We fit out vans for police and army bomb disposal teams, and need a tracked bomb disposal robot to go in them. It must go to a suspect object in a person's place, show it to the operator, then lift it, move it or fire a tool at it. Each team brings its own tools, so we need simple places to mount and wire them. Teams repair the robot themselves with hand tools.

It works outdoors in rain and mud, and indoors through ordinary doors and up stairs. Objects lie under cars, on shelves and in car boots, ahead of the robot or beside it. Where radio is forbidden or jammed, it must work by line. Its radio must suit the teams' control desks: 458 MHz command and 1.2 GHz video. It is charged in the van without being opened. A lost supply or a pressed stop must leave the load where it is.

| Need | Target or limit |
|---|---|
| Yearly volume | 40 |
| Payload | 20 kg |
| Reach with 20 kg, beyond the robot's front | at least 1.7 m |
| Reach with 20 kg, beyond its side | at least 0.75 m |
| Object width to grasp | at least 150 mm |
| Clear doorway, cameras facing ahead | 750 mm |
| Mass, set by the van's ramp | at most 400 kg |
| Speed on level ground | at least 0.9 m/s |
| Stairs, one flight | 35° |
| Control by line | at least 200 m |
| Separate firing circuits | 4 |
| Running time | 2 h of mixed work |
| Van's charging supply | 24 V |
| Ventilation while charging | EN 62485 |
| Price, ex works | at most €150,000 |

## Design

**1. What the loads ask**

Two cases size the robot. The first is 20 kg held far ahead, which tips it and loads every arm joint. The second is the stairs. With its load the robot weighs an estimated 335 kg, so 35° needs 335 × 9.81 × sin 35° = 1,885 N of pull.

**2. Keeping the weight behind the front wheels**

The arm turns on a turret 69 mm ahead of the deck's middle and reaches 2.55 m from its axis. A hull fixed forward on its tracks would keep a safe margin only to about 2.0 m, which is 1.5 m beyond the front. A hull fixed back would reach far enough, but on stairs its weight would stand over the downhill wheels.

So the hull slides 250 mm along two wheel beams. Right back, the tracks' front lies 590 mm ahead of the turret's axis, and the load 2,550 − 590 = 1,960 mm beyond it.

Each beam carries an extruded rail on two shoes with dry PTFE liners, which need no grease in mud. Track and weight lift a beam with an estimated 7.3 kN, 67 mm outboard. Liners 79 mm apart take that moment with 7.3 × 67 / 79 = 6.2 kN each. With friction of 0.12 and 3.1 kN from the track, the last of the shift needs 3.1 + 0.12 × (7.3 + 6.2 + 6.2) = 5.5 kN. A 6 kN ball screw actuator on each side has under a tenth more, which estimates cannot prove. The force must be measured on muddy rails, and a stronger actuator fitted if 6 kN falls short.

**3. A track whose path changes length**

The path shortens in mid-shift, so a fixed idler would let the track go slack. A 3.6 kN gas spring pushes the idler out, and a guide rod beside it takes the side load. By estimate this keeps at least 2.0 kN in the track, above the sprocket's peak pull of 150 / 0.078 = 1,920 N. But gas charged at 20 °C gives 7% less at 0 °C, or 1.86 kN, and the idler could yield in reverse. So the controller must limit the pull in reverse; the stairs need only 943 N a side.

Each 900 W gearmotor gives 58 N m lasting and 150 N m peak at the sprocket. The stairs need 1,885 / 2 × 0.078 = 74 N m, so a flight is climbed on the short-term rating. At 130 rpm the robot drives 1.06 m/s.

The sprocket overhangs its outer bearing by 91 mm. At an estimated 7.6 kN the 40 mm shaft bends with 7,600 × 91 / 6,283 = 110 MPa. Under the bearing's ring, fatigue counts this up to 2.5 times, as 275 MPa, against about 350 that 42CrMo4 of this size bears in rotating bending.

The track is natural rubber cured round an endless aramid cord. Its teeth are 42 mm wide on an 80 mm belt, so the wheels run on smooth shoulders and the track leaves a two-plate mould.

**4. Lifting 20 kg at full stretch**

- **Shoulder.** The load needs 20 × 9.81 × 2.52 = 494 N m, and the arm's own weight about 540 more. A gearmotor on the joint would need all 1,034 N m at its output, and so a large reducer high on the turret. A 10 kN linear actuator has a 186 mm lever with the arm level, and gives 1,860 N m.
- **Elbow.** Two 7 kN actuators have at least 47 mm of lever: 2 × 7,000 × 0.047 = 658 N m. The load takes 20 × 9.81 × 1.89 = 371 N m, and boom, head and gripper about 250 more by estimate, which leaves 37 N m, too little to prove on estimates. With the arm straight the lever is 190 mm.
- **Boom.** A fixed boom of this reach would always stand 500 mm further out in corridors, so it telescopes. The steel inner tube keys itself against turning. At the mouth the load and an estimated 170 N m of own weight make 466 N m, or about 140 MPa in S355. Aluminium of the same section would sag three times as far. Standing the tubes on a corner costs about a quarter of their bending strength, but lets vee clamps centre the outer one.
- **Head.** A worm set gives 0.48 × 50 × 0.75 × 36 × 0.4 = 259 N m. The load needs 20 × 9.81 × 0.82 = 161 N m, and the forearm about 50 more by estimate. The worm locks itself at rest, so it has no brake. It alone holds up the forearm and load, and would catch mud in the open fork, so a cover milled from acetal shuts the fork from below and ahead. The cover reaches 73 mm from the tilt axis; the tool plate swings past at 90 mm, and the yokes 4 mm beside it.

**5. Grasping and seeing the object**

A 4 kN screw actuator works both steel jaws through one crosshead. Half its force on a 19 mm lever gives 2,000 × 19 / 75 = 507 N at each fingertip. By friction alone, 20 kg needs a coefficient of 196 / (2 × 507) = 0.19. Wet or muddy steel may not give that, so a sure hold on 20 kg in rain and mud is missed. The fingers need ribbed rubber faces, to be tested wet and muddy with 20 kg. How thick these are, and how they stay on when the hand meets the floor, is to be worked out together with the fingers' new links. The jaws open to 170 mm, but each finger swings on a single pivot: parallel at 40 mm, they splay by 45° each at 150 mm. Wide objects must therefore be held by an edge or a handle. To hold plain boxes, each finger must hang on two parallel links instead, with opening and grip force worked out anew. The wrist turns without end through a small slip ring. Cameras stand on two pan-tilt heads, the boom and the forearm.

**6. Power and signals through a turning joint**

Nine motors lie beyond the slewing ring. Leading each one's wires back to the hull would need at least 18 power ways in the slip ring. A bus needs six: supply, return, a CAN pair and a video pair. Six like driver boards sit near their motors. Coiled cords take up the boom's stroke, and most outside leads have screw plugs.

The stop button cuts the contactor, the track brakes' feed and both bus feeds. Brakes, self-locking screws and the head's worm are there to hold every arm joint. The worm and the boom's screw have no brake, and hold only while friction stays above about 0.08 and 0.09. If they creep when shaken under load, their motors need brakes. The four firing circuits are isolated, and stay shorted until key, arming command and their own command come together.

For line control, copper could pick up stray voltage beside the firing circuits. Optical fibre cannot. The spool holds 250 m, and nothing on the fibre's way out bends it tighter than 30 mm.

**7. Lead batteries, low in the nose**

Two 12 V, 75 Ah lead batteries store 24 × 75 = 1.8 kWh. Lithium would be lighter, but the ramp allows the 52 kg, the price aim favours lead, and weight low down steadies the robot. Two low and two high vents of 36 mm, 10 cm² each, air the hull.

The van's 24 V cannot fill these batteries, which need 2 × 14.4 = 28.8 V. So a step-up charger, not yet in the model, must come with each robot, and goes between the van's charging lead and the socket on the lid. Set to 15 A, and at 90% efficiency, it draws 28.8 × 15 / (24 × 0.9) = 20 A from the van.

**8. Making 40 a year**

Casting patterns would be spread over few pieces, so the price aim leads to shapes that mostly need no tools of their own:

- **Hull, turret plate and arm:** laser-cut aluminium, welded. The slewing ring's seats are milled after welding, so distortion does not reach the bearing.
- **Housings, beams, clamps and jaws:** milled from solid, with pocket corners that a cutter can reach.
- **Shafts, pins and wheels:** turned; the bearing journals of axles and drive shafts are ground.
- **Gears:** hobbed in 42CrMo4 that is bought hardened and tempered, except the wrist's large gear, which is cut on its aluminium spindle.
- **Tracks and slide rails:** moulded and extruded. Eighty of each a year justify a mould and a die.
- **Bought:** motors, actuators, bearings, slewing ring, cameras, radio and connectors.

Slide rails and camera pedestals fit either side.

**9. Order of assembly**

1. Weld, machine and paint the hull; fit the controller tray, its contactor already wired.
2. Slide the built-up beams onto their shoes and set the stop screws.
3. Fit drives, shift actuators and tensioners. Lift the tracks on at mid-shift with the gas springs empty, then charge the springs.
4. Bolt down slip ring, slew gear, slewing ring and turret.
5. Pin on the arm, clamp in the boom, then add head, forearm and gripper.
6. Slide in the batteries and close the nose hatch.
7. Fit the rear lid, spool, radio, cameras and masts.

**10. Service**

- Batteries come out through the nose once its hatch is off, their leads are undone and two thumb screws free their bar.
- The fuses on the tray and the lid's plugs are reached through a hatch in the rear lid, with the handle bar above it taken off.
- Teams' tools go in a clamped tube on the forearm, in place of the gripper; wing screws on the hull take accessories. The tools' recoil is still to be asked of you, and clamp, worm and tipping worked out for it.

**11. Check against the brief**

| Target | Verdict |
|---|---|
| 20 kg, 1.7 m ahead | Met by calculation: 1.96 m, hull right back |
| 20 kg, 0.75 m aside | Met by calculation: 1.2 m from the turret, 0.86 m beyond the side |
| Under cars, on shelves, in car boots | Not shown: the arm's way to each must be drawn within its joint limits, and the room under cars asked of you; the gripper's housing is 138 mm deep |
| Grasp 150 mm | Missed for plain boxes: the jaws open to 170 mm, but at 150 mm the splayed fingers push a box out; an edge or handle can be held |
| Doorway 750 mm | Met: 673 mm over the axle screws |
| 400 kg | Met by estimate: 315 kg |
| 0.9 m/s | Met: 1.06 m/s at rated motor speed |
| 35° stairs | Pull suffices; grip, balance and motor heat to be tested |
| 200 m of line | Met: 250 m |
| Four firing circuits | Met in number: four pairs of posts on the arm; those by the tools are still missing |
| 2 h | To be tested: allows 900 W on average at nominal capacity, less at this rate of discharge |
| 24 V charging | Open until you confirm that the van can give the current: socket on the lid, and a step-up charger, still to be added to each robot, that makes 28.8 V from the van's 24 V and draws 20 A |
| EN 62485 | Vents provided; airflow to be tested |
| Load held on stop or lost supply | To be tested under load; brakes, self-locking screws and the head's worm are there to hold it |
| Rain and mud | Gaskets, seals and wipers fitted; to be tested. Sure grip on wet or muddy objects missed: the fingers are bare steel |
| Radio bands | Met: 458 MHz and 1.2 GHz |
| 40 a year, €150,000 | Not costed; served by shapes that mostly need no tools of their own, lead batteries, one driver board and pieces that fit either side |

Trade-offs I accept, save where a change is named:

- The doorway limits the track width, so 20 kg cannot go to full reach sideways. A load pin under the shoulder actuator and a tilt sensor let the controller stop such moves.
- With the arm right back the shoulder gives 606 N m, against an estimated need of 580. That is too close to accept before the sums below are redone.
- Changing a track means emptying its gas spring and charging it again to 180 bar, which takes more than hand tools, so repair by the teams is missed here. Each tensioner needs a draw screw that pulls the idler back against the charged spring, sized for the spring's force when pressed right in. Its place, and what it pulls on, are to be worked out.
- The firing circuits end on the arm, so tool leads must be run on to the head, and the simple wiring that the teams need is missed there. A coiled cord of four twisted, screened pairs must take them to posts by the tool tube; its path past elbow, boom and tilting head is to be worked out.
- The forearm camera sees the fingertips only while the jaws lie within about 45° of across.

The model that follows does not yet have the linked fingers with their rubber faces, the draw screws, the step-up charger, or the firing cord with its posts. Fingers and firing cord also add weight and length at the arm's end. The worm's cover, 0.1 kg at up to 1.07 m from the elbow, already takes 1 N m there and at most 2 N m at the shoulder. That leaves the elbow only 658 − 371 − 250 − 1 = 36 N m to spare, and the shoulder 606 − 580 − 2 = 24 N m with the arm right back. Both sums must be done again with them, and with weighed parts in place of estimates. If either falls short, the boom must stay shorter with 20 kg while the arm stands upright or leans back, which leaves the 1.96 m ahead as it is. Fingers and draw screws hold up its release, since a dropped object or a gas spring opened in the field could hurt your teams. The firing cord, its posts and the charger must be in the model by then too.

design.py (build123d, millimetres) builds the pieces and their assembly, and ends with product, the parts list, where each made piece names the folder of its shop programs. Its other words: bodies: what moves as one, the first standing still; joins: how the copies of a body hold; joints: a tree, each at 0 in the pose drawn; stops: copies that meet at the end of a range; loops: pins that close a linkage; couples: gears, screws, belts and cables; order: each copy with the way it comes from, and how far; show: about six seconds of the product at work; slings: cloth or cord fast to two bodies; yearly: how many are made in a year; spec: the ratings, loads, sizes and flows of such a product; drives: what moves each axis; tools: tool points with their payload; harnesses: wires and cables with their ends, holds and runs, cut to length. Part 1 of 7:

FILE: design.py
"""Tracked bomb disposal robot: a hull that slides on two wheel beams, a turret, an arm, a telescopic boom and a gripper.

x is the robot's right, y ahead, z up. Plates and housings are drawn in the frame of their link, round pieces along z.
"""
from contextlib import contextmanager
from functools import cache
from math import acos, atan2, cos, degrees, dist, hypot, pi, radians, sin, sqrt, tan
from typing import NamedTuple

from build123d import *


# ---------------------------------------------------------------- standards

PITCH = {3: 0.5, 4: 0.7, 5: 0.8, 6: 1.0, 8: 1.25, 10: 1.5, 12: 1.75, 16: 2.0, 20: 1.5, 22: 1.0, 24: 1.5, 45: 1.5}
CLEARANCE = {3: 3.4, 4: 4.5, 5: 5.5, 6: 6.6, 8: 9, 10: 11, 12: 13.5}
COUNTERBORE = {4: 8, 5: 10, 6: 11, 8: 15, 10: 18}
CAP, BUTTON, SUNK, HEX, GRUB, WING = "Cap screw", "Button screw", "Countersunk screw", "Hex bolt", "Set screw", "Wing screw"
NORM = {CAP: "ISO4762", BUTTON: "ISO7380", SUNK: "ISO10642", HEX: "ISO4017", GRUB: "ISO4026"}
CAP_HEAD = {3: 5.5, 4: 7, 5: 8.5, 6: 10, 8: 13, 10: 16, 12: 18}
BUTTON_HEAD = {4: 7.6, 5: 9.5, 6: 10.5, 8: 14}
HEX_KEY = {3: 2.5, 4: 3, 5: 4, 6: 5, 8: 6, 10: 8, 12: 10}
NUT = {6: (10, 5.2, 7), 8: (13, 6.8, 9.2), 10: (16, 8.4, 11.4)}  # across flats, hexagon, overall
RUN = 0.05  # running clearance, off the shaft
PRESS = 0.07  # interference of a pressed bush
M5, N7 = 0.012, -0.02  # ISO fits of a bearing: on its journal, in its housing
DOWEL, DOWEL_PRESS, DOWEL_PLAY = (8, 20), 0.02, 0.2  # a dowel's hole is so much under size in one piece, and a pair's over size in the other
CUT_PLAY = 0.35  # on a laser-cut hole or a tube's bore
LEAD_IN, BACKLASH = 0.5, 0.2
EDGE_BREAK = 0.4  # on the cut edges of large pieces, where a hand meets them; small pieces are tumbled

# ---------------------------------------------------------------- frames and rows of screws

X, Y, Z = Vector(1, 0, 0), Vector(0, 1, 0), Vector(0, 0, 1)
SKETCH_PLANE = {"x": Plane.YZ, "y": Plane.XZ, "z": Plane.XY}
HERE = Location()
SIDES = {"left": -1, "right": 1}


def spot(axis, at, u=0, v=0):
    """The point (u, v) of a sketch that lies across an axis."""
    return Vector({"x": (at, u, v), "y": (u, at, v), "z": (u, v, at)}[axis])


def facing(way, at, u=0, v=0, turn=0):
    """A place whose z points along way, such as "-x"."""
    tip = {"+x": (0, 90, 0), "-x": (0, -90, 0), "+y": (-90, 0, 0), "-y": (90, 0, 0), "+z": (0, 0, 0), "-z": (180, 0, 0)}[way]
    return Pos(spot(way[1], at, u, v)) * Rot(*tip) * Rot(0, 0, turn)


def outward(side, x, y, z, turn=0):
    """A place on the left (-1) or right (1) of the robot, with z pointing out."""
    return facing("+x" if side > 0 else "-x", side * x, y, z, side * turn)


def polar(r, angle, about=(0, 0)):
    return about[0] + r * cos(radians(angle)), about[1] + r * sin(radians(angle))


def ring_of(count, d, first=0, about=(0, 0)):
    return [polar(d / 2, first + 360 * k / count, about) for k in range(count)]


def grid(us, vs):
    return [(u, v) for u in us for v in vs]


def both(u, about=0):
    return about - u, about + u


def point(place, x=0, y=0, z=0):
    return (place * Pos(x, y, z)).position


def heading(place, way=Z):
    return point(place, *way) - place.position


def aimed(start, end):
    """The frame of an actuator: on the pin at start, with z toward the pin at end."""
    return Pos(start) * Rot(degrees(atan2(end.Z - start.Z, end.Y - start.Y)) - 90, 0, 0)


class Row(NamedTuple):
    """Like screws: each place is under a head, and grip is what the shank passes before its thread."""
    kind: str
    d: int
    length: float
    grip: float
    places: list

    def moved(self, *frames):
        return self._replace(places=[frame * place for frame in frames for place in self.places])

    def seen_from(self, frame):
        return self.moved(frame.inverse())


def row(kind, d, length, grip, way, seat, spots):
    return Row(kind, d, length, grip, [facing(way, seat, u, v) for u, v in spots])


# ---------------------------------------------------------------- sizes: hull

HULL_X, SIDE_T, BELLY_T, DECK_T = 200, 6, 4, 10
INSIDE_X = HULL_X - SIDE_T
BELLY_Z, DECK_Z = 95, 385
FLOOR_Z, CEILING_Z = BELLY_Z + BELLY_T, DECK_Z - DECK_T
STERN_Y, STERN_Z, KEEL_Y, CHIN_Y, NOSE_RAKE = -392, 255, -235, 395, 30
DECK_Y = (-400, 566)
NOSE = Pos(0, CHIN_Y, BELLY_Z) * Rot(-NOSE_RAKE, 0, 0)  # z runs up the nose, y out of it
NOSE_T, HATCH_T = 8, 5
NOSE_H = (CEILING_Z - BELLY_Z - NOSE_T * sin(radians(NOSE_RAKE))) / cos(radians(NOSE_RAKE))
FOAM_T, GASKET_T, GASKET_STOP_D = 3, 2, 9  # gaskets: free, and squeezed down to their stops
NOSE_OPENING = (*both(176), 18, 290)
HATCH_SCREWS = row(BUTTON, 5, 14, HATCH_T + GASKET_T, "+y", HATCH_T + GASKET_T, grid(both(185), (40, 160, 280)) + grid(both(70), (9, 304)))
GRAB_PLACES = [Pos(x, HATCH_T + GASKET_T, 262) for x in both(68)]
GRAB_SCREWS = row(BUTTON, 5, 8, 3, "+y", 3, grid(both(35), (12,)))
DECK_OPENING = (*both(165), -374, -64)
LID_T, LID_Y, LID_X, LID_WING_X = 6, (-400, -40), 188, 232
LID_Z = DECK_Z + GASKET_T + LID_T
LID_SCREWS = row(BUTTON, 5, 16, LID_T + GASKET_T, "+z", LID_Z, grid(both(176), (-386, -150, -54)) + grid(both(95), (-386,)) + [(0, -52)])
BULKHEAD_Y, BULKHEAD_T, BULKHEAD_Z = (-28, 215, 318), 10, 336
DOUBLER, RUNNER, BAR_Y = (20, 35), (30, 20), (-220, 385)
RUNNER_Z = FLOOR_Z + RUNNER[1]
BATTERY, BATTERY_X, BATTERY_Y, TRAY_T = (168, 260, 210), 87, 100, 4
BATTERY_Z = RUNNER_Z + TRAY_T
BATTERY_SCREWS = row(CAP, 6, 35, 20 + TRAY_T, "+z", BATTERY_Z + 20, grid(both(105), (0,)))
BATTERY_BARS = [Pos(0, y, 0) for y in (BATTERY_Y - 10, BATTERY_Y + BATTERY[1] + 10)]
MOUNT_X, MOUNT_Y, MOUNT_H = both(85), (-125, 45), 10
MOUNT_SPOTS = grid(MOUNT_X, MOUNT_Y)
TRAY_Z = RUNNER_Z + MOUNT_H + TRAY_T
TRAY_SCREWS = row(BUTTON, 5, 10, TRAY_T, "+z", TRAY_Z, MOUNT_SPOTS)
TRACTION_AT, CONTACTOR_AT = Pos(0, 10, TRAY_Z), Pos(-130, -40, TRAY_Z)
BUS_FUSES = [Pos(side * 50, -236, TRAY_Z) * Rot(0, 0, -90 * side) for side in SIDES.values()]  # controller and charger: behind the service hatch, between the motors
TRACTION_SCREWS = row(BUTTON, 4, 8, 4, "+z", 4, grid(both(64), both(40)))
FOOT_SCREWS = row(BUTTON, 4, 8, 4, "+z", 4, grid((0,), both(42)))
ISOLATOR_AT = facing("-y", STERN_Y, 0, 328)
ISOLATOR_SCREWS = row(BUTTON, 4, 8, 4, "+z", 4, grid(both(50), (-18,)))
HANDLES, HANDLE_REACH, HANDLE_Z, HANDLE_T, HANDLE_D = ((415, 0), (-55, 180)), 48, 457, 12, 16
HANDLE_SCREWS = row(CAP, 5, 25, HANDLE_T, "+x", HULL_X + HANDLE_T, grid(both(12), (DECK_Z - DECK_T / 2,))).moved(HERE, Rot(0, 0, 180))
HANDLE_PLACES = [Pos(0, y, 0) * Rot(0, 0, turn) for y, turn in HANDLES]
BAR_SCREWS = Row(BUTTON, 8, 25, HANDLE_T, [outward(s, HULL_X + HANDLE_T, HANDLE_REACH, HANDLE_Z) for s in SIDES.values()])
TOW_EYE, TOW_BLOCK = (150, 310), (18, 60)  # its place on the stern
TOW_EYES = [facing("-y", STERN_Y, x, TOW_EYE[1]) for x in both(TOW_EYE[0])]
SIDE_STUDS = [(230, 330), (388, 330)]  # wing screws for accessories
VENT_D, SIDE_VENT = 36, (-70, 200)  # 10 cm2 each, two low and two high (EN 62485)
VENT_SCREWS = row(BUTTON, 4, 8, 2, "+z", 2, grid(both(32), (0,)))
SIDE_SOCKET, PLUG_L, BOOT = (78, 232), 60, (40, 34)

# boards
BOARD_T, STANDOFF_H = 1.6, 6
DRIVER_SIZE, CONTROLLER_SIZE, BOARD_INSET = (90, 60), (120, 80), 4.5
DRIVER_HOLES, CONTROLLER_HOLES = (grid(both(w / 2 - BOARD_INSET), both(h / 2 - BOARD_INSET)) for w, h in (DRIVER_SIZE, CONTROLLER_SIZE))
DRIVER_PLUGS = {"J1": (-22, 22), "J2": (0, 22), "J3": (22, 23.5), "J4": (-23, -21), "J5": (23, -21)}
CONTROLLER_PLUGS = {"J1": (40, 26), "J2": (-22, -31), "J3": (0, -31), "J4": (22, -31), "J5": (41, -31), "J6": (-52, 22), "J7": (-52, -14), "J8": (52, -14), "J9": (-30, 32)}
FIRING_PLUGS = {"J1": (-36, -9), "J2": (36, 7), "J3": (-36, 10), "J4": (36, -11)}
CONTROLLER_AT = Pos(0, -98, TRAY_Z)
HULL_DRIVERS = [Pos(x, -180, TRAY_Z) for x in both(48)]

# ---------------------------------------------------------------- sizes: running gear

TRACK_X, TRACK_W = 285, 80
BELT_IN, BELT_OUT, TOOTH_H, RIB_H, RIB_PITCH = 3, 4, 15, 18, 70  # from the cord
CORD_W, CORD_T, CROSS_ROD_D = 76, 1.6, 8  # the ply that holds the pitch, and its rod in each rib
TOOTH_W = 42  # the treads run on the smooth shoulders beside the teeth, since lanes through them would not leave the mould
WHEEL_PITCH, WHEEL_COUNT, WHEEL_D, TREAD_D = 175, 6, 116, 100
WHEEL_CORD_R = TREAD_D / 2 + BELT_IN
WHEEL_Z = WHEEL_CORD_R + BELT_OUT + RIB_H
WHEEL_Y = [WHEEL_PITCH * (k - (WHEEL_COUNT - 1) / 2) for k in range(WHEEL_COUNT)]
BEAM_W, BEAM_Z, BEAM_Y = 36, (50, 122), 466
SKID_L, SKID_T = WHEEL_PITCH - 5, 8  # under the beam from wheel to wheel, 2 above the track's teeth
SKID_SCREWS = row(BUTTON, 5, 12, 3, "-z", BEAM_Z[0] - 3, grid((0,), both(50)))
WHEEL_BEARING, DRIVE_BEARING, WRIST_BEARING, WORM_BEARING, SCREW_BEARING = (15, 35, 11), (40, 80, 18), (45, 58, 7), (12, 37, 12), (12, 32, 16)
SNAP, DRIVE_SNAP, WRIST_SNAP = 3.2, 5, 2.15  # ISO 464, a + f: a bearing's snap ring holds it this far proud of its bore
WHEEL_HUB, WHEEL_SEAT, WHEEL_FACE = BEAM_W / 2 + SNAP, 44, 49  # from the middle of the track
KEEPER_D, KEEPER_T = 34, 3
KEEPER_SCREW = row(BUTTON, 8, 16, KEEPER_T, "+z", KEEPER_T, [(0, 0)])
RAIL_X, RAIL_Z, RAIL_Y, LIP_Z, BROW_X = (203, 233), (48, 146), 440, 95, 206
SLOT_X, SLOT_Z, SLIDE_PLAY = (210, 223), (56, 136), 0.4
LINER_W, LINER_T, LINER_PLAY, WIPER_T, WIPER_PRESS = 10, 2, 0.1, 4, 0.2
SHOE_L, SHOE_Y, SHIFT = 150, (-90, 300), (-20, 230)  # the track's path is equally long at both ends of the shift
SHOE_PLACES = [Pos(0, y, 0) for y in SHOE_Y]
SHOE_SCREWS = row(CAP, 10, 35, 12 + SIDE_T, "+x", HULL_X + 12, grid((*both(19), *both(57)), (112,)))
SPACER_SPOTS, SPACER_D = [(WHEEL_PITCH * k, 80) for k in range(-2, 3)], 36
SPACER_L = TRACK_X - BEAM_W / 2 - RAIL_X[1]
SKID_PLACES = [Pos(0, y, 0) for y, _ in SPACER_SPOTS]
RAIL_SCREWS, RAIL_ACCESS_D = row(SUNK, 10, 70, RAIL_X[1] - SLOT_X[1] + SPACER_L, "-x", SLOT_X[1], SPACER_SPOTS), 24
STOP_Y = (SHOE_Y[0] - SHOE_L / 2 - WIPER_T - SHIFT[1] - 4, SHOE_Y[1] + SHOE_L / 2 + WIPER_T - SHIFT[0] + 4)
STOP_X = SLOT_X[1] - 5  # the heads of the stop screws pass outside the anchor plate
SPROCKET, SPROCKET_R, SPROCKET_BARS, SPROCKET_W, RING_T, RING_D = (-315, 290), 78, 14, 90.4, 5, (124, 172)
BAR_D, SPROCKET_HUB = 12, 15
BAR_CIRCLE = 2 * (SPROCKET_R - BELT_IN) - BAR_D
RING_SCREWS = row(SUNK, 4, 10, RING_T, "+z", RING_T, ring_of(SPROCKET_BARS // 2, BAR_CIRCLE))
RING_PLACES = [facing("+z", SPROCKET_W / 2), facing("-z", -SPROCKET_W / 2)]
DRIVE_MODULE, DRIVE_TEETH, DRIVE_FACE, DRIVE_DROOP = 2, (50, 60), (6, 22), -7
DRIVE_CENTRES = DRIVE_MODULE * sum(DRIVE_TEETH) / 2
CASE_H, CASE_ROOM, CASE_R, PILOT_D = 33, 24, (74, 64), 70
CASE_SPOTS = [polar(CASE_R[0] - 5.5, a) for a in (0, 180, 240, 300)] + [polar(CASE_R[1] - 5.5, a, (0, DRIVE_CENTRES)) for a in (30, 150)]
CASE_SCREWS = row(CAP, 4, 35, CASE_H - 4, "+z", CASE_H - 4, CASE_SPOTS)
FLANGE_SCREWS = row(BUTTON, 8, 16, SIDE_T, "+z", 0, ring_of(4, 88, 45))
PINION_AT = Pos(0, DRIVE_CENTRES, 0)
CARTRIDGE_Z, CARTRIDGE_D, CARTRIDGE_PILOT, CARTRIDGE_FLANGE, GEARBOX_D = (-117, 3), 96, 92, (128, 12, 99), 108  # over both bearings
CARTRIDGE_SCREWS = row(BUTTON, 6, 16, SIDE_T, "+z", 0, [p for a in (-45, 0, 45) for p in ring_of(2, 112, a)])
GEAR_BORE, SPROCKET_BORE, SEAT_PLAY, ABUTMENT_D, LIP_SEAL = DRIVE_BEARING[0], 30, 0.03, 49, (55, 70, 7)
DRIVE_KEYS = {GEAR_BORE: (8, 5, (19, 64)), SPROCKET_BORE: (7, 4, (70, 98))}  # DIN 6885: height, depth in the shaft; and their ends
SCRAPER_SPOTS, SCRAPER_SCREW = grid(both(32), (108,)), row(CAP, 8, 60, 51, "+z", 51, [(0, 0)])
IDLER, TENSION_ANGLE, TENSION_RANGE = (560, 356), 49, (-20, 40)  # the shift takes -11 to 31 of it
TENSIONER = Pos(0, *IDLER) * Rot(TENSION_ANGLE - 90, 0, 0)  # z up the slide, y ahead of it
PLATE_T, CAN_Z, CAN_R, GAS_D = 8, (-201, -120), 23, 32
GUIDE_POST, CARRIER_LEG = (40, -107), (26, 60)  # keeper and leg stay behind the track's teeth with the hull fully forward
CAN_FOOT, CAN_EAR = TRACK_X - HULL_X - PLATE_T, 13
GUIDE_ROD, GUIDE_D, GUIDE_END, GUIDE_BUSH = (-38, 0), 20, -215, (25, 60)  # inboard of the gas spring
CAN_SPOTS = grid(both(33), (-188, -140))
CAN_SCREWS = row(CAP, 8, 20, CAN_EAR, "+x", CAN_EAR - CAN_FOOT, CAN_SPOTS)
POST_SCREW = row(SUNK, 10, 25, PLATE_T, "-z", -PLATE_T, [(0, 0)])
GAS_SCREW = row(BUTTON, 6, 12, 6, "-z", CAN_Z[0], [(0, 0)])
STEADY_SCREWS = row(BUTTON, 6, 12, 3, "-y", -CAN_R - 3, grid((-42,), (-190, -166)))
PLATE_SPOTS = [(456, 330), (378, 240)]
EYE_D, EYE_W, EYE_R, ROD_D, TUBE_D = 20, 24, 17, 30, 50
SHIFT_BASE, SHIFT_EYE = (-170, 184), (409, 156)
ANCHOR_SPOTS, ANCHOR_T, ANCHOR_SPIGOT = [(-252, 166), (-212, 166), (-130, 166), (-130, 194)], 10, 28
CLEVIS_W, CLEVIS_H = 44, SHIFT_EYE[1] - BEAM_Z[1]
CLEVIS_SCREWS = row(CAP, 8, 20, 6, "+z", 6 - CLEVIS_H, grid((0,), both(15)))

# ---------------------------------------------------------------- sizes: turret and arm

TURRET_Y, DRUM_D, TABLE_Z, TABLE_T, SKIRT_T = 152, 370, 462, 12, 3
TURRET = Pos(0, TURRET_Y, 0)
SLEW_D, SLEW_H = (280, 322, 360), 35  # bore, race, outside
RING_SEAT, DECK_SEAT, TABLE_SEAT = 1, (SLEW_D[0] - 4, SLEW_D[1] + RUN), (SLEW_D[1] - 2, SLEW_D[2] + RUN)  # milled after welding; they centre its rings
DRAIN_Y, DRAIN_W, DRAIN_DEPTH = (50, 165), 16, 3  # rain that passes the slip ring's peg runs out under slew gear and slewing ring
SLEW_SCREWS = row(CAP, 10, 45, SLEW_H + RING_SEAT, "+z", DECK_Z + SLEW_H, ring_of(12, 298, 15))
TABLE_SCREWS = row(CAP, 8, 25, TABLE_T - RING_SEAT, "+z", TABLE_Z, ring_of(12, 342, 15))
SLEW_MODULE, SLEW_TEETH, SLEW_FACE = 2.5, (18, 72), (422, 447)
SLEW_PINION, SLEW_PILOT = polar(SLEW_MODULE * sum(SLEW_TEETH) / 2, 155), 52
SUN_SCREWS = row(CAP, 10, 60, 50, "+z", DECK_Z + 50, ring_of(6, 116))
SUN_DOWELS = ring_of(2, 116, 30)
SLEW_MOTOR_SCREWS = row(CAP, 8, 60, 48, "+z", TABLE_Z + 48, [(-80, 18), (-136, 38), (-124, 77), (-84, 88)])
SLIP_SCREWS = row(BUTTON, 4, 12, 4, "+z", DECK_Z + 4, ring_of(3, 70, 90))
SHOULDER_Y, SHOULDER_Z, ARM_ANGLE = 30, 690, 61
CHEEK_X, CHEEK_R, COVER_T, COVER_Z = (42.2, 62.2), 73, 5, 557
CHEEK_MID, CHEEK_T = sum(CHEEK_X) / 2, CHEEK_X[1] - CHEEK_X[0]
CHEEK_PLACES = [Pos(x, SHOULDER_Y, 0) for x in both(CHEEK_MID)]
CHEEK_SCREWS = row(SUNK, 10, 35, TABLE_T, "-z", TABLE_Z - TABLE_T, grid((0,), (*both(60), *both(36))))
COVER_SPOTS = grid(both(50), (585,))
COVER_SCREWS = row(CAP, 12, 20, COVER_T, "-x", -CHEEK_T / 2 - COVER_T, COVER_SPOTS)
TIE_Y, TIE_SPOTS = (-70, -50), grid((-60,), (512, 542))
TIE_SCREWS = Row(SUNK, 8, 35, CHEEK_T, [outward(s, CHEEK_X[1], y, z) for s in SIDES.values() for y, z in TIE_SPOTS]).moved(Pos(0, SHOULDER_Y, 0))
DIAL_AT, DIAL_T = facing("+x", CHEEK_X[1], SHOULDER_Y, SHOULDER_Z), 14
DIAL_SCREWS = row(SUNK, 5, 25, DIAL_T, "+z", DIAL_T, ring_of(3, 104))
ENCODER_SCREWS = row(BUTTON, 4, 12, 4, "+z", DIAL_T + 4, ring_of(3, 50))
ENCODER_PILOT, PIN_SHORT, MAGNET_H, AIR_GAP = 20, 0.7, 6, 1.5
LIFT_BASE, LOAD_PIN_HEAD = (143, 520), (28, 20)
LIFT_SCREWS = row(SUNK, 10, 35, TABLE_T, "-z", TABLE_Z - TABLE_T, grid(both(12.5), (118, 146)))
PIN_D, BUSH_D, BUSH_L, BUSH_FLANGE = 25, 32, 18, (40, 2)
ARM = TURRET * Pos(0, SHOULDER_Y, SHOULDER_Z) * Rot(ARM_ANGLE, 0, 0)  # y up the arm, z out of its back
ARM_X, ARM_T, ARM_BACK, HUB_D = 40, 8, -15, 44
ELBOW, CROSS = (631, 87), (570, -97)
# At full reach with the rated load the arm's root bears 10.3 kN and 300 N m: 35 MPa, and 60 where the gusset runs out, against 110 as welded.
GUSSET = ((29, 34.4), (84, ARM_BACK, 30))  # each side runs out from the top of its eye into the back of the arm
WEB_Y, ARM_FLOOR_Y = (32, 600), (10, 570)  # their welds end beside the hub, where the sides are deepest
HUB_SCREW = row(GRUB, 8, 10, 0, "+x", (PIN_D - RUN) / 2 + 10, [(0, 0)])
ELBOW_X = 95  # the two elbow actuators
SHOULDER_RANGE, ELBOW_RANGE = (-61, 49), (-25, 65)  # the elbow's actuators near their dead centre at one end, and are shut at the other

# boxes: width, length, height, wall; each is drawn with its floor on z = 0 and open toward +z
BOX_FLOOR, BOX_LID, BOX_POST = 6, 6, 6
TURRET_BOX, JUNCTION_BOX, PANEL_BOX, PEDESTAL_BOX, FOREARM_BOX = (130, 140, 58, 5), (128, 162, 69, 5), (90, 216, 27, 5), (117, 152, 63, 9), (88, 266, 55, 6)
TURRET_BOX_AT = facing("+x", CHEEK_X[1], SHOULDER_Y, 540)
TURRET_BOX_SCREWS = row(CAP, 6, 16, BOX_FLOOR, "+z", BOX_FLOOR, grid((-52,), both(22)))
TURRET_DRIVER, TURRET_INLET = Pos(-8, 0, BOX_FLOOR) * Rot(0, 0, 90), (44, 0)
TURRET_SOCKETS = {"arm bus": facing("-y", -70, -30, 38), "slew": facing("-y", -70, 30, 38), "shoulder": facing("+y", 70, 30, 42), "encoder": facing("-x", -65, -36, 40)}
JUNCTION_AT, PANEL_AT = Pos(0, 177, ARM_BACK), Pos(0, 367, ARM_BACK)
JUNCTION_SCREWS = row(BUTTON, 6, 12, BOX_FLOOR, "+z", BOX_FLOOR, grid(both(20), (0,)))
PANEL_SCREWS = row(BUTTON, 6, 12, BOX_FLOOR, "+z", BOX_FLOOR, grid((0,), both(70)))
JUNCTION_DRIVERS = [Pos(0, -38, BOX_FLOOR), Pos(0, 38, BOX_FLOOR)]
JUNCTION_SOCKETS = {"bus in": facing("+x", 64, -32, 46), "left elbow": facing("-x", -64, -32, 30, 90), "right elbow": facing("+x", 64, 4, 30, 90),
                    "telescope": facing("+y", 81, -36, 50), "boom camera": facing("+y", 81, 36, 50), "bus out": facing("-x", -64, 38, 30, 90)}
PANEL_POSTS = [(x, y) for y in (-15, 35, 85) for x in both(26)]  # the firing circuits end here, and are not led on to the head
JUNCTION_POSTS = [(0, -66), (0, -44)]
FIRING_AT, ARMING_AT = Pos(0, -8, BOX_FLOOR) * Rot(0, 0, 90), Pos(0, 88, PANEL_BOX[2] + BOX_LID)

# ---------------------------------------------------------------- sizes: boom

BOOM_ANGLE, BOOM_RISE = -2, 71
CRADLE = ARM * Pos(0, *ELBOW) * Rot(BOOM_ANGLE - ARM_ANGLE, 0, 0)  # on the elbow pin, y along the boom
BOOM = CRADLE * Pos(0, 0, BOOM_RISE)
DIAMOND = Rot(0, 45, 0)  # the square tubes stand on a corner
CRADLE_X, CRADLE_TAIL = 56, (-348, -8)
CLAMP_R, CLAMP_L, CLAMP_EAR, CLAMP_X, CLAMP_GAP = 43, 50, 14, 47, 1
CRADLE_TOP = BOOM_RISE - CLAMP_R
CLAMP_PLACES = [Pos(0, -222, 0), Pos(0, -72, 0), Pos(0, 272, 0) * Rot(0, 180, 0)]
SADDLE_SPOTS = grid(both(30), both(14))
SADDLE_SCREWS = row(CAP, 8, 25, 12, "-z", -CLAMP_R - 12, SADDLE_SPOTS)
CLAMP_SCREWS = row(CAP, 8, 30, CLAMP_EAR + CLAMP_GAP, "+z", CLAMP_EAR, grid(both(CLAMP_X), (0,)))
OUTER, INNER, TUBE_WALL, TUBE_R = 50, 40, 3, 5  # seamless and cold-drawn: no bead, the bore within 0.15
INNER_GROUND, BOOM_PLAY = 39.5, 0.08  # across the inner tube's ground flanks, and their play in the mouth bush
OUTER_Y, INNER_Y, TELESCOPE = (-324, 400), (-290, 417), 500
FLANGE_T, DRIVE_PLATE_Y, OVAL_R, OVAL_Y, MOTOR_X = 6, (-350, -330), 54, -408, 107.5
TUBE_SCREWS = row(CAP, 6, 20, FLANGE_T, "+y", OUTER_Y[0], ring_of(4, 78, 45))
BOOM_MOTOR_SCREWS = row(CAP, 5, 30, 20, "-y", DRIVE_PLATE_Y[0], ring_of(4, 70, 45, (MOTOR_X, 0)))
OVAL_SCREWS = row(CAP, 5, 12, 3.2, "-z", -OVAL_R, grid((16, MOTOR_X - 16), (-340,)))
PULLEY_D, PULLEY_Y, PULLEY_FLAT, BELT_W = 44, (-378, -358), 5.2, 15
SLIDER_L, MOUTH_L = 25, 30
MOUTH_D = 76  # a round flange holds the bush in the mouth of the outer tube
SLIDER_SCREWS = row(SUNK, 4, 8, TUBE_WALL - (INNER - INNER_GROUND) / 2, "+z", INNER_GROUND / 2, [(0, INNER_Y[0] + 14)]).moved(*[Rot(0, a, 0) for a in (0, 90, 180, 270)])
MOUTH_SCREWS = row(SUNK, 4, 10, 5, "+y", OUTER_Y[1] + 5, ring_of(4, 63))
EYE_AXIS, EYE_ANGLE, EYE_DRUM_X, EYE_PLATE_X = (350, 82), 50, (-52, -14), (-62, -58)
BOOM_CAMERA = BOOM * Pos(0, *EYE_AXIS) * Rot(EYE_ANGLE, 0, 0)
DRUM_SCREWS = row(CAP, 6, 20, 10, "+x", EYE_DRUM_X[1] + 10, [polar(32, a, EYE_AXIS) for a in (130, 180, 230)])
EYE_PLATE_SCREWS = row(SUNK, 4, 8, 4, "-x", EYE_PLATE_X[0], ring_of(3, 36))
EYE_SCREWS = row(CAP, 4, 70, 66, "-x", EYE_PLATE_X[0] - 66, [(52, 22), (-47, -27)])
FLOOD_SCREWS = row(CAP, 4, 70, 66, "-x", EYE_PLATE_X[0] - 66, [(10, -52), (-88, -110)])

# retractile cords: mean diameter of the coil, cord, closest pitch
HEAD_COIL, VIDEO_COIL, BOOM_COIL = (58, 7.6, 15.5), (18, 4, 8), (30, 5.6, 8)
LOOP_X, LOOP_Y, LOOP_Z, LOOP_SAG = 92, (690, 810), (1085, 890, 1215), 0.13
BOOM_COIL_Y, BOOM_COIL_WAY = 290, [(-32, 1150), (-43, 1215), (-71, 1272), (-76, 1325), (-52, 1386), (0, 1414), (70, 1426)]
CORD_CLIP_AT, CORD_EYE, CORD_TAIL = ARM * facing("-x", -ARM_X, 450, -90, 35), (14, 7), 16
CORD_SPOTS = [(CORD_EYE[0], CORD_EYE[1] + 2.1), (CORD_EYE[0], CORD_EYE[1] - 3.9)]
CLIP_SCREW = row(BUTTON, 5, 8, 2, "+z", 2, [(0, 0)])
TIE_MOUNT, CORD_MOUNT_AT = (19, 5), BOOM * DIAMOND * Pos(0, 25, OUTER / 2)
BOOM_COIL_END = CORD_MOUNT_AT * facing("-y", 10, 0, TIE_MOUNT[1] + BOOM_COIL[1] / 2)

# ---------------------------------------------------------------- sizes: head, forearm, gripper

HEAD_Y, HEAD_X, HEAD_Z, HEAD_BACK, HEAD_SLOT, SPIGOT = 570, 32, (-30, 38), -130, 14, (30, 45)
HEAD = BOOM * Pos(0, HEAD_Y, 0)
NOSE_SCREWS = row(CAP, 8, 50, 38, "+x", HEAD_X - 9, grid((HEAD_BACK + 14, HEAD_BACK + 33), (0,)))
WORM_MODULE, WORM_TEETH, WORM_Z, WORM_BOX_Y, WORM_BOX_TOP = 2.5, 36, 60, 52, 84
WORM_BOX_SCREWS = row(CAP, 6, 50, 39, "+z", HEAD_Z[1] + 39, grid(both(25), (-26, 14)))
WORM_SPOTS, WORM_DOWELS = grid(both(24), both(14, WORM_Z)), grid(both(23), (-6,))
WORM_CAP_SCREWS = row(BUTTON, 5, 12, 5, "+y", WORM_BOX_Y + 5, WORM_SPOTS)
TILT_MOTOR_SCREWS = row(CAP, 5, 30, 22, "-y", -WORM_BOX_Y - 22, WORM_SPOTS)
TILT_SOCKETS = [facing("-y", -122, 70, 66, -90), facing("+x", 106, -92, 66, 90)]
WORM_COVER_X, WORM_ROOM_D = (18, 30), 100  # half widths of its hood and flange; its room round the wheel
WORM_COVER_SCREWS = Row(BUTTON, 4, 12, 4, [place for x in both(24) for place in (facing("-z", HEAD_Z[0] - 4, x, -50), facing("+y", 34, x, 10))])
TILT, YOKE_REACH = HEAD * Rot(-BOOM_ANGLE, 0, 0), 40  # on the tilt shaft, hanging plumb
FOREARM = TILT * Pos(0, YOKE_REACH, 0)
YOKE_X, YOKE_T, TILT_FLATS = 34.2, 12, 18
TILT_SQUARE = (26, 31.5)  # across flats and corners, in the worm wheel
TILT_TIGHT = 0.04  # the shaft's square and flats are pressed in, so that the forearm hangs without play
TOOL_PLATE_Y, TOOL_PLATE_Z, TOOL_PLATE_X = (-70, -62), (-393, -88), 57
YOKE_PLACES = [Pos(x, 0, 0) for x in both(YOKE_X + YOKE_T / 2)]
YOKE_SCREWS = row(BUTTON, 6, 20, 8, "-y", TOOL_PLATE_Y[0], grid((0,), (-110, -170, -240)))
RIB_SCREWS = row(SUNK, 6, 20, 8, "-y", TOOL_PLATE_Y[0], grid((0,), (-280, -355)))  # under the forearm
FOREARM_AT = facing("-y", TOOL_PLATE_Y[0], 0, -395)
FOREARM_SCREWS = row(BUTTON, 8, 16, BOX_FLOOR, "+z", BOX_FLOOR, grid(both(24), (16, 92)))
FOREARM_DRIVER, FOREARM_END = Pos(0, -45, BOX_FLOOR) * Rot(0, 0, 90), 26
FOREARM_SOCKETS = {"bus in": facing("+x", 44, 60, 34, 90), "camera": facing("+y", 133, -14, 34), "jaws": facing("+x", 44, 10, 34, -90)}
CARRIER_Y, CARRIER_D, CARRIER_WALL, CARRIER_Z, TOOL_CLAMP_Z, TOOL_CLAMP_Y = -5, 50, 4, (-345, -125), (-254, -214), 62
TOOL_CLAMP_SCREWS = row(BUTTON, 8, 25, 8, "-y", TOOL_PLATE_Y[0], grid(both(18), (sum(TOOL_CLAMP_Z) / 2,)))
CARRIER_SCREW = row(GRUB, 8, 10, 1, "+x", CARRIER_D / 2 + 10, [(CARRIER_Y, sum(TOOL_CLAMP_Z) / 2)])
CAMERA_ARM_X, SWIVEL, SWIVEL_DIP, SWIVEL_TOE = (CARRIER_D / 2 + 9, CARRIER_D / 2 + 25), (84, 16), 12, 4
CAMERA_ARM_SCREWS = row(CAP, 6, 30, CAMERA_ARM_X[1] - CAMERA_ARM_X[0], "+x", CAMERA_ARM_X[1], grid((41,), both(9, sum(TOOL_CLAMP_Z) / 2)))
SWIVEL_AT = facing("+y", 102, sum(CAMERA_ARM_X) / 2, sum(TOOL_CLAMP_Z) / 2) * Rot(-SWIVEL_DIP, 0, 0)
SWIVEL_SCREWS = row(SUNK, 6, 30, SWIVEL[1], "+z", SWIVEL[1], grid((0,), both(16)))
TOOL_CAMERA = SWIVEL_AT * Rot(0, 0, SWIVEL_TOE) * Pos(0, 20, SWIVEL[1])  # it looks past the gripper's housing at the fingertips
FENCE_X, FENCE_Z, FENCE_H = (FOREARM_BOX[0] / 2 + 1, TOOL_PLATE_X), (TOOL_PLATE_Z[0], -250), 12
FENCE_PLACES = [Pos(x, 0, 0) for x in both(sum(FENCE_X) / 2)]
FENCE_SCREWS = row(BUTTON, 5, 20, FENCE_H, "-y", TOOL_PLATE_Y[0] - FENCE_H, grid((0,), both(52, sum(FENCE_Z) / 2)))
ROLL_Y, ROLL_MODULE, ROLL_TEETH, ROLL_FACE = -35, 1.5, (33, 47), (-647, -635)
ROLL_MOTOR_Y = ROLL_Y - ROLL_MODULE * sum(ROLL_TEETH) / 2
GRIP_X, GRIP_Y, GRIP_Z, GRIP_STEP, GEAR_ROOM_Z, MOTOR_SEAT_Z, NUT_ROOM_Z = 45, (-128, 10), (-650, -528), -545, -631, -625, -570
GRIP_SCREWS = row(CAP, 8, 110, 95, "-z", GRIP_Z[1] - 95, grid(both(35), (-108, -84)))
ROLL_MOTOR_SCREWS = row(SUNK, 4, 12, 6, "-z", GEAR_ROOM_Z, ring_of(4, 28, 45, (0, ROLL_MOTOR_Y)))
GEAR_COVER_SCREWS = row(SUNK, 4, 16, 8, "-z", GRIP_Z[0] - 8, grid(both(38), (-121, 3)))
TOP_COVER_SCREWS = row(BUTTON, 4, 12, 4, "+z", GRIP_STEP + 4, grid(both(38), (-60, 3)))
WRIST_RING_SCREWS = row(BUTTON, 4, 8, 4, "+z", GRIP_STEP + 8, ring_of(3, 35, 90, (0, ROLL_Y)))
SIDE_PLATE, NUT_PORT = (96, 68, 2), (16, NUT_ROOM_Z + 10)
SIDE_PLATES = [outward(s, GRIP_X, ROLL_Y + 3, (GRIP_Z[0] + GRIP_STEP) / 2) for s in SIDES.values()]
SIDE_PLATE_SCREWS = row(BUTTON, 4, 8, SIDE_PLATE[2], "+z", SIDE_PLATE[2], grid(both(22), both(26)))
WRIST = FOREARM * Pos(0, ROLL_Y, 0)
WRIST_D, PALM_Z, JAW_T, JAW_PIVOT, JAW_L, CRANK_X, CRANK_ANGLE, JAW_RANGE = 60, (-775, -715), 12, (28, -763), 75, 9, 20, (-15.8, 55)
JAW_PIN, CRANK_PIN = 8, 6
CRANK_Z = JAW_PIVOT[1] + (JAW_PIVOT[0] - CRANK_X) * tan(radians(CRANK_ANGLE))
PALM_FLANGE, PALM_HALF, PALM_WINDOW = 15, 16, 23
PALM_SCREWS = row(CAP, 5, 25, PALM_FLANGE, "-z", PALM_Z[1] - PALM_FLANGE, grid(both(12), both(21)))

# ---------------------------------------------------------------- sizes: rear equipment

PEDESTAL_X, PEDESTAL_Y, PEDESTAL_Z, BLOCK, BLOCK_Y = 184, -244, 460, (36, 150, 33), -270
BLOCK_X = LID_WING_X - 6 - BLOCK[0] / 2
BLOCK_SPOTS, LINK_Y = both(20), both(48)
LINK_SCREWS = row(SUNK, 8, 20, 6, "+z", 6, grid(both((PEDESTAL_Z - LID_Z - BLOCK[2]) / 2), LINK_Y))
PAN_X, PAN_Z, TILT_RISE, BRACKET_TOP = PEDESTAL_X + 33, PEDESTAL_Z + PEDESTAL_BOX[0], 78, 70
PAN_SCREWS = row(CAP, 5, 12, 4, "+z", 4, grid(both(18), both(46)))
FACIA, FACIA_AT = (100, 134, 2), Pos(0, 0, PEDESTAL_BOX[2] + BOX_LID)
FACIA_SCREWS = row(BUTTON, 4, 8, FACIA[2], "+z", FACIA[2], [*grid(both(43), both(32)), *grid((0,), both(58))])
CAMERA_DIP = {"left": 14, "right": 21}
HEAD_SOCKET = facing("-y", -48, -28, TILT_RISE - 4)
CAMERA, LAMP, CAMERA_X = (66, 165, 62), (60, 125, 52), 36
CAMERA_SCREWS = row(CAP, 4, 70, CAMERA[2], "+z", CAMERA[2], grid(both(25), (0,)))
LAMP_SCREWS = row(CAP, 4, 60, LAMP[2], "+z", LAMP[2], grid(both(25), (0,)))
CAMERA_BACK, CAMERA_SET = -58, -36  # its rear face from its screws; its screws from the tilt axis
CAMERA_SOCKETS = [facing("-y", CAMERA_BACK, 0, 32), facing("+z", CAMERA[2], 0, -38, -90)]
LAMP_SOCKET = facing("-y", -30, 0, 26)
SPOOL_Y, SPOOL_D, SPOOL_Z, SPOOL_T, FIBRE_D, CORE_D, BASE_T = -305, 228, (408, 528), 3, 200, 80, 8
SPOOL, SPOOL_BORE, TORQUE_PEG, BASE_Z = Pos(0, SPOOL_Y, 0), 12, -15, LID_Z + BASE_T
BASE_SCREWS = row(SUNK, 6, 14, BASE_T, "+z", BASE_Z, grid(both(45), both(50, SPOOL_Y)))
SPOOL_MOTOR_SCREWS = row(SUNK, 4, 12, LID_T, "+z", LID_Z, ring_of(4, 35, 45, (0, SPOOL_Y)))
SPOOL_SCREWS = row(SUNK, 3, 10, SPOOL_T, "+z", SPOOL_T, ring_of(3, 64))
SPOOL_ENDS = [facing("-z", SPOOL_Z[0] + SPOOL_T), facing("+z", SPOOL_Z[1] - SPOOL_T)]
CORE_SCREW = row(GRUB, 8, 30, 0, "-x", -35, [(0, SPOOL_Z[0] + 22)])
STRAP_X, STRAP_Y, STRAP_T, STRAP_Z, RADIO_TILT = 122, (-334, -280), 4, 560, 12
STRAP_SCREWS = row(BUTTON, 5, 10, STRAP_T, "+z", LID_Z + STRAP_T, grid(both(STRAP_X + 24), both(15, sum(STRAP_Y) / 2)))
RADIO_AT, RADIO = Pos(0, -322, STRAP_Z) * Rot(0, RADIO_TILT, 0), (200, 190, 60)
RADIO_SCREWS = row(CAP, 4, 65, RADIO[2], "+z", RADIO[2], grid(both(80), (15,)))
RADIO_SOCKET = facing("-y", -RADIO[1] / 2, -45, 24)
WIND_Y, WIND_BOX, WIND_Z, WIND_ROOF, CARRIAGE_H = -450, (100, 150, 55, 12), 455, 71, 16
WIND_RANGE = (SPOOL_Z[0] + SPOOL_T + 2 - WIND_Z, SPOOL_Z[1] - SPOOL_T - 2 - WIND_Z)  # from flange to flange
WIND_INLET, WIND_EYE, WIND_MOTOR = (61, 24), -4, (59, 27)
WIND_AT = facing("-y", WIND_Y, 0, BASE_Z + WIND_BOX[1] / 2)
WIND_SCREWS = row(BUTTON, 6, 16, BASE_T, "-z", LID_Z, grid(both(44), (WIND_Y - 42,)))
WIND_UNIT_SCREWS = row(BUTTON, 4, 8, 3, "+z", BOX_FLOOR + 3, grid(both(30), (0,)))
HOOD_X, HOOD_T = (56, 136), 3
HOOD_LINE = [(-536, BASE_Z), (-505, BASE_Z), (-505, 572), (-440, 572), (-440, 535)]
HOOD_SCREWS = row(BUTTON, 5, 10, HOOD_T, "+z", BASE_Z + HOOD_T, grid(both(26, sum(HOOD_X) / 2), (-526,)))
GUIDE_Y, LINE_R = -605, 30  # the least radius of all that the 3 mm fibre runs over
BEND_D, BEND_R, BEND_ANGLE, BEND_LEG, BEND_SEAT = (5, 8, 10), 35, 81, 20, 46  # the lined tube that turns it up toward the funnel
FUNNEL_D, FUNNEL_H, THROAT_D, FUNNEL_SPIGOT = 76, 33, 8, (14, 14)
GUIDE_AT, POST, POST_WALL, POST_R, GUIDE_H, TAB_T = Pos(WIND_EYE, GUIDE_Y, BASE_Z), 35, 2.5, 4, 197, 8
GUIDE_SCREWS = row(CAP, 6, 16, TAB_T, "+z", TAB_T, grid(both(30), (0,)))
SPRING_L, GUIDE_ARM_L = 105, 145
RACK, RACK_D, RACK_X, RACK_ARM_X = (-477, 366), 25, 278, 150
RACK_SCREWS = row(CAP, 8, 20, BELLY_T, "+y", STERN_Y + BELLY_T, grid((0,), (322, 358)))
RACK_PLACES = [Pos(x, 0, 0) for x in both(RACK_ARM_X - 50)]
RACK_BOLT = row(CAP, 8, 45, RACK_D + 10, "-z", -RACK_D / 2 - 10, [(0, 0)])  # through the rail: each mast has one lean
MASTS = {"left": Pos(-240, *RACK) * Rot(-13, 0, 0), "right": Pos(240, *RACK) * Rot(1.5, 0, 180)}
MAST, MAST_Y, MAST_Z, AERIAL_X = 30, -42, (22, 305), 40
MAST_BOLT = row(WING, 6, 16, POST_WALL, "-x", -MAST / 2, grid((MAST_Y,), (48, 82)))
AERIAL_TURN = {"left": -110, "right": 30}
LID_SOCKETS = {"left head": facing("+z", LID_Z, -146, -356, -90), "right head": facing("+z", LID_Z, 146, -356, -90),
               "radio": facing("+z", LID_Z, 146, -235), "level wind": facing("+z", LID_Z, -146, -235)}
STOP_AT, CHARGER_AT, BREATHERS = Pos(130, -170, LID_Z), Pos(-130, -170, LID_Z), [facing("+z", LID_Z, x, -102, 90) for x in both(130)]
SERVICE_AT, SERVICE_OPENING, SERVICE_RIM, SERVICE_T = Pos(0, -128, LID_Z), (160, 104), 16, 4  # over the fuses and the boards' plugs
SERVICE_SCREWS = row(BUTTON, 5, 12, GASKET_T + SERVICE_T, "+z", GASKET_T + SERVICE_T, grid((*both(88), 0), both(60)))

# ---------------------------------------------------------------- sketches

def outline(*corners):
    """A polygon; a third number rounds that corner."""
    with BuildSketch() as sketch:
        with BuildLine():
            Polyline(*[c[:2] for c in corners], close=True)
        make_face()
        for u, v, r in (c for c in corners if len(c) > 2 and c[2]):
            fillet(sketch.vertices().sort_by_distance((u, v, 0))[0], r)
    return sketch.face()


def rect(u0, u1, v0, v1, r=0):
    return outline((u0, v0, r), (u1, v0, r), (u1, v1, r), (u0, v1, r))


def square(size, r=0):
    return rect(*both(size / 2), *both(size / 2), r)


def mirrored(*half):
    """An outline from its corners on the +u side."""
    return outline(*half, *[(-c[0], *c[1:]) for c in reversed(half) if c[0]])


def disc(d, at=(0, 0)):
    return Pos(*at) * Face(Wire.make_circle(d / 2))


def annulus(bore, d):
    return Face(Wire.make_circle(d / 2), [Wire.make_circle(bore / 2)])


def hexagon(flats, at=(0, 0)):
    return outline(*ring_of(6, flats / cos(pi / 6), 0, at))


def wrap_angles(circles):
    """Where a band that runs anticlockwise round circles (u, v, r) leaves each."""
    return [degrees(atan2(b[1] - a[1], b[0] - a[0]) - acos((a[2] - b[2]) / dist(a[:2], b[:2]))) for a, b in zip(circles, (*circles[1:], circles[0]))]


def wrapped(*circles):
    """The outline of a taut band round circles."""
    leave = wrap_angles(circles)
    with BuildSketch() as sketch:
        with BuildLine():
            for k, (c, after) in enumerate(zip(circles, (*circles[1:], circles[0]))):
                CenterArc(c[:2], c[2], leave[k - 1], (leave[k] - leave[k - 1]) % 360)
                Line(polar(c[2], leave[k], c), polar(after[2], leave[k], after))
        make_face()
    return sketch.face()


def slot(a, b, width):
    return wrapped((*a, width / 2), (*b, width / 2))


def folded(line, t):
    """The edge view of bent sheet: line is one face, the metal lies to its left, and the inner radius is t."""
    ways = [atan2(b[1] - a[1], b[0] - a[0]) for a, b in zip(line, line[1:])]
    near, far = [], []
    for corner, before, after in zip(line, [ways[0], *ways], [*ways, ways[-1]]):
        turn = (after - before + pi) % (2 * pi) - pi
        radii = (0, 0) if abs(turn) < 1e-6 else (2 * t, t) if turn > 0 else (t, 2 * t)
        near.append((*corner, radii[0]))
        far.append((*polar(t / cos(turn / 2), degrees(before + turn / 2) + 90, corner), radii[1]))
    return outline(*near, *reversed(far))


def gear(module, teeth):
    """An involute spur gear of 20 degrees, with a tooth on +u."""
    r, angle = module * teeth / 2, radians(20)
    base, root, tip = r * cos(angle), r - 1.25 * module, r + module
    involute = lambda a: tan(a) - a
    half = lambda q: degrees((pi * module / 2 - BACKLASH) / (2 * r) + involute(angle) - involute(acos(min(base / q, 1))))
    radii = [root + (tip - root) * k / 6 for k in range(7)]
    edges = []
    for mid in (360 * k / teeth for k in range(teeth)):
        rise, fall = ([Vector(polar(q, mid + way * half(q))) for q in radii] for way in (-1, 1))
        edges += [Edge.make_spline(rise), Edge.make_three_point_arc(rise[-1], polar(tip, mid), fall[-1]), Edge.make_spline(fall[::-1]),
                  Edge.make_three_point_arc(fall[0], polar(root, mid + 180 / teeth), polar(root, mid + 360 / teeth - half(root)))]
    return Face(Wire(edges))


# ---------------------------------------------------------------- features, used inside BuildPart

def pad(axis, start, end, *sketches, mode=Mode.ADD, at=HERE):
    """Extrudes sketches that lie across an axis, from start to end."""
    plane = at * Pos(spot(axis, min(start, end))) * SKETCH_PLANE[axis].location
    extrude([plane * sketch for sketch in sketches], amount=abs(end - start), dir=heading(at, spot(axis, 1)), mode=mode)


def pocket(axis, start, end, *sketches, at=HERE):
    pad(axis, start, end, *sketches, mode=Mode.SUBTRACT, at=at)


def seam(axis, place, section):
    """The joint between two shells of a bought housing, all round its section."""
    pocket(axis, *both(0.5, place), Face(section.outer_wire().offset_2d(1), [section.outer_wire().offset_2d(-0.8)]))


def turned(*profile, at=(HERE,), mode=Mode.ADD):
    """Revolves corners (diameter, z) about z; a third number chamfers that corner."""
    corners = [Vector(c[0] / 2, 0, c[1]) for c in profile]
    section = []
    for k, c in enumerate(corners):
        beside = (corners[k - 1], corners[(k + 1) % len(corners)])
        section += [c + (n - c).normalized() * profile[k][2] for n in beside] if len(profile[k]) > 2 else [c]
    solid = revolve(Face(Wire.make_polygon(section)), Axis.Z, mode=Mode.PRIVATE).solid()
    add([place * solid for place in at], mode=mode)


def bored(*profile, at=(HERE,)):
    """A round hole through corners (diameter, z), closed to its axis at both ends."""
    turned((0, profile[0][1]), *profile, *([(0, profile[-1][1])] if profile[-1][0] else []), at=at, mode=Mode.SUBTRACT)


def sleeve(bore, d, z0, z1, edge=LEAD_IN):
    turned((bore, z0, edge), (d, z0, edge), (d, z1, edge), (bore, z1, edge))


def seat(axis, start, end, d, *spots):
    """A through bore with a lead-in at each mouth."""
    wide = d + 2 * LEAD_IN
    bored((wide, 0), (d, LEAD_IN), (d, end - start - LEAD_IN), (wide, end - start), at=[facing("+" + axis, start, u, v) for u, v in spots])


def blind_seat(d, depth, places):
    """Reamed holes below places, each with its lead-in and the drill's point."""
    bored((d + 2 * LEAD_IN, 0), (d, -LEAD_IN), (d, -depth), (0, -depth - 0.3 * d), at=places)


def clear(screws, sink=0, depth=None):
    """Clearance holes for a row of screws, countersunk as its heads need, or counterbored by sink."""
    d, depth = CLEARANCE[screws.d], depth or screws.grip
    head = 2.24 * screws.d
    mouth = [(head, 0), (d, (d - head) / 2)] if screws.kind == SUNK else [(COUNTERBORE[screws.d], sink), (COUNTERBORE[screws.d], 0), (d, 0)] if sink else [(d, 0)]
    bored(*mouth, (d, -depth), at=screws.places)


TAPPED = []  # size and place of the tapped holes drawn so far, for the machines


def threaded(d, depth, places, through=False):
    """Tapped holes below places; a blind one is drilled on for the tap's lead."""
    core, floor = d - PITCH[d], depth + 3 * PITCH[d]
    TAPPED.extend((d, place) for place in places)
    bored((d, 0), (d, -depth), *([] if through else [(core, -depth), (core, -floor), (0, -floor - 0.3 * core)]), at=places)


def tap(screws, through=0):
    """The tapped holes of a row of screws: blind, or through a wall so thick."""
    threaded(screws.d, through or screws.length - screws.grip + 2 * PITCH[screws.d], [p * Pos(0, 0, -screws.grip) for p in screws.places], through > 0)


KEYWAY = {10: (3, 6.4), 20: (6, 12.8), 25: (8, 15.8), 30: (8, 18.3), 40: (12, 23.3)}  # DIN 6885: width, and the floor from the axis


def keyway(d, z0, z1):
    width, floor = KEYWAY[d]
    pocket("z", z0, z1, rect(0, floor, *both(width / 2)))


def shaft_key(d, z0, z1):
    width, floor = KEYWAY[d]
    pad("z", z0, z1, rect(0, floor - 0.3, *both(width / 2)))


def lid_screws(box, kind=SUNK):
    width, length, height, _ = box
    spots = grid(both(width / 2 - BOX_POST), both(length / 2 - BOX_POST))
    return row(kind, 4 if kind == BUTTON else 3, 12, BOX_LID, "+z", height + BOX_LID, spots)


def box_room(box, foot):
    """A box's hollow, which leaves a post in each corner; foot thickens the wall at -y."""
    width, length, _, wall = box
    u, v, post, r = width / 2 - wall, length / 2 - wall, 2 * BOX_POST + 7 - wall, 8.5
    low = [(u, foot - length / 2, r)] if foot else [(u - post, -v, r), (u, post - v, r)]
    return mirrored(*low, (u, v - post, r), (u - post, v, r))


def box_rim(box, play=0):
    """A box's top without the four corners that the lid lands on."""
    u, v, land = box[0] / 2, box[1] / 2, BOX_POST + 4.5 + play
    r = land - BOX_POST
    return mirrored((u - land, -v), (u - land, land - v, r), (u, land - v), (u, v - land), (u - land, v - land, r), (u - land, v))


def box_shell(box, screws, foot=0):
    width, length, height, _ = box
    pad("z", 0, height, rect(*both(width / 2), *both(length / 2), 3))
    pocket("z", height - GASKET_T, height, box_rim(box))
    pocket("z", BOX_FLOOR, height, box_room(box, foot))
    tap(screws)


def box_gasket(box, foot=0):
    span = box[2] - GASKET_T, box[2] - GASKET_T + FOAM_T
    with BuildPart() as part:
        pad("z", *span, box_rim(box, 0.3))
        pocket("z", *span, box_room(box, foot))
    return part.part


def box_lid(box, screws):
    width, length, height, _ = box
    pad("z", height, height + BOX_LID, rect(*both(width / 2), *both(length / 2), 3))
    clear(screws)


def board_holes(places, spots=DRIVER_HOLES, floor=BOX_FLOOR):
    threaded(3, floor, [place * Pos(u, v) for place in places for u, v in spots], through=True)


def socket_nose(*places):
    """The square flange and the threaded barrel of a round connector."""
    for place in places:
        pad("z", 0, 3, square(28, 3), at=place)
    turned((0, 3), (22, 3), (22, 13, LEAD_IN), (0, 13), at=places)


def thread(d, start, end, male=False, at=HERE):
    return {"male": male, "d": d, "pitch": PITCH[d], "from": point(at, z=start), "to": point(at, z=end)}


def threads_for(screws):
    return [thread(screws.d, -screws.grip, -screws.length - 2 * PITCH[screws.d], at=place) for place in screws.places]


def socket_threads(*places):
    return [thread(22, 3, 13, True, place) for place in places]


# ---------------------------------------------------------------- the list of pieces

ALU, ALU_SHEET, ALU_HARD, STAINLESS, STAINLESS_BAR = "aluminium 6061-T6", "aluminium 5052-H32", "aluminium 7075-T6", "stainless steel 304", "stainless steel 303"
STEEL, ALLOY, BRONZE, ACETAL = "structural steel S355", "alloy steel 42CrMo4", "phosphor bronze", "acetal (POM)"  # 42CrMo4 is bought hardened and tempered
FOAM = "foam"  # closed-cell EPDM; gaskets are drawn at their free thickness
GREEN, BLACK, SATIN, BRIGHT, BLACKENED = "#1d2a19 paint", "#1b1c1f paint", "#202125 paint", "stainless steel", "blackened steel"
GREY, PALE, OLIVE, RUBBER = "#45464a paint", "#c9c9cf paint", "#33382c paint", "#2b2d31 rubber"
PIECES = {}


def name_of(function):
    return function.__name__.removeprefix("make_").replace("_", " ").capitalize()


def made(material, finish, **more):
    """Lists the piece that a function builds as made in the shop."""
    def listed(function):
        PIECES[name_of(function)] = {"folder": function.__name__.removeprefix("make_"), "material": material, "finish": finish, **more}
        return cache(function)
    return listed


def bought(what, finish=None, grams=None, **more):
    """Lists the piece that a function builds as bought."""
    def listed(function):
        PIECES[name_of(function)] = {key: value for key, value in {"bought": what, "finish": finish, "grams": grams, **more}.items() if value}
        return cache(function)
    return listed


# ---------------------------------------------------------------- standard parts

@cache
def make_screw(kind, d, length):
    tip = [(0, -length), (d, -length, min(0.12 * d, 0.6))]
    with BuildPart() as part:
        if kind == CAP:
            turned(*tip, (d, 0), (CAP_HEAD[d], 0), (CAP_HEAD[d], d, 0.1 * d), (0, d))
            pocket("z", 0.45 * d, d, hexagon(HEX_KEY[d]))
        elif kind == BUTTON:
            turned(*tip, (d, 0), (BUTTON_HEAD[d], 0), (BUTTON_HEAD[d], 0.08 * d), (0.9 * BUTTON_HEAD[d], 0.22 * d), (0.7 * BUTTON_HEAD[d], 0.42 * d), (0.8 * d, 0.55 * d), (0, 0.55 * d))
            pocket("z", 0.22 * d, d, hexagon(0.6 * d))
        elif kind == SUNK:
            turned(*tip, (d, -0.62 * d), (2.24 * d, 0), (0, 0))
            pocket("z", -0.44 * d, 0, hexagon(0.6 * d))
        elif kind == HEX:
            turned(*tip, (d, 0), (0, 0))
            pad("z", 0, 0.64 * d, hexagon(NUT[d][0]))
        else:
            turned(*tip, (d, 0), (0, 0))
            pocket("z", -0.45 * d, 0, hexagon(d / 2))
    return part.part


def lock_nut(d):
    flats, body, height = NUT[d]
    with BuildPart() as part:
        pad("z", 0, body, hexagon(flats))
        turned((0, body), (0.94 * flats, body), (0.8 * flats, height), (0, height))
        pocket("z", 0, height, disc(d))
    return part.part


@bought("ISO7040 M8")
def make_anchor_nut():
    return lock_nut(8)


@bought("ISO7040 M6")
def make_pole_nut():
    return lock_nut(6)


@bought("ISO7040 M10")
def make_plate_nut():
    return lock_nut(10)
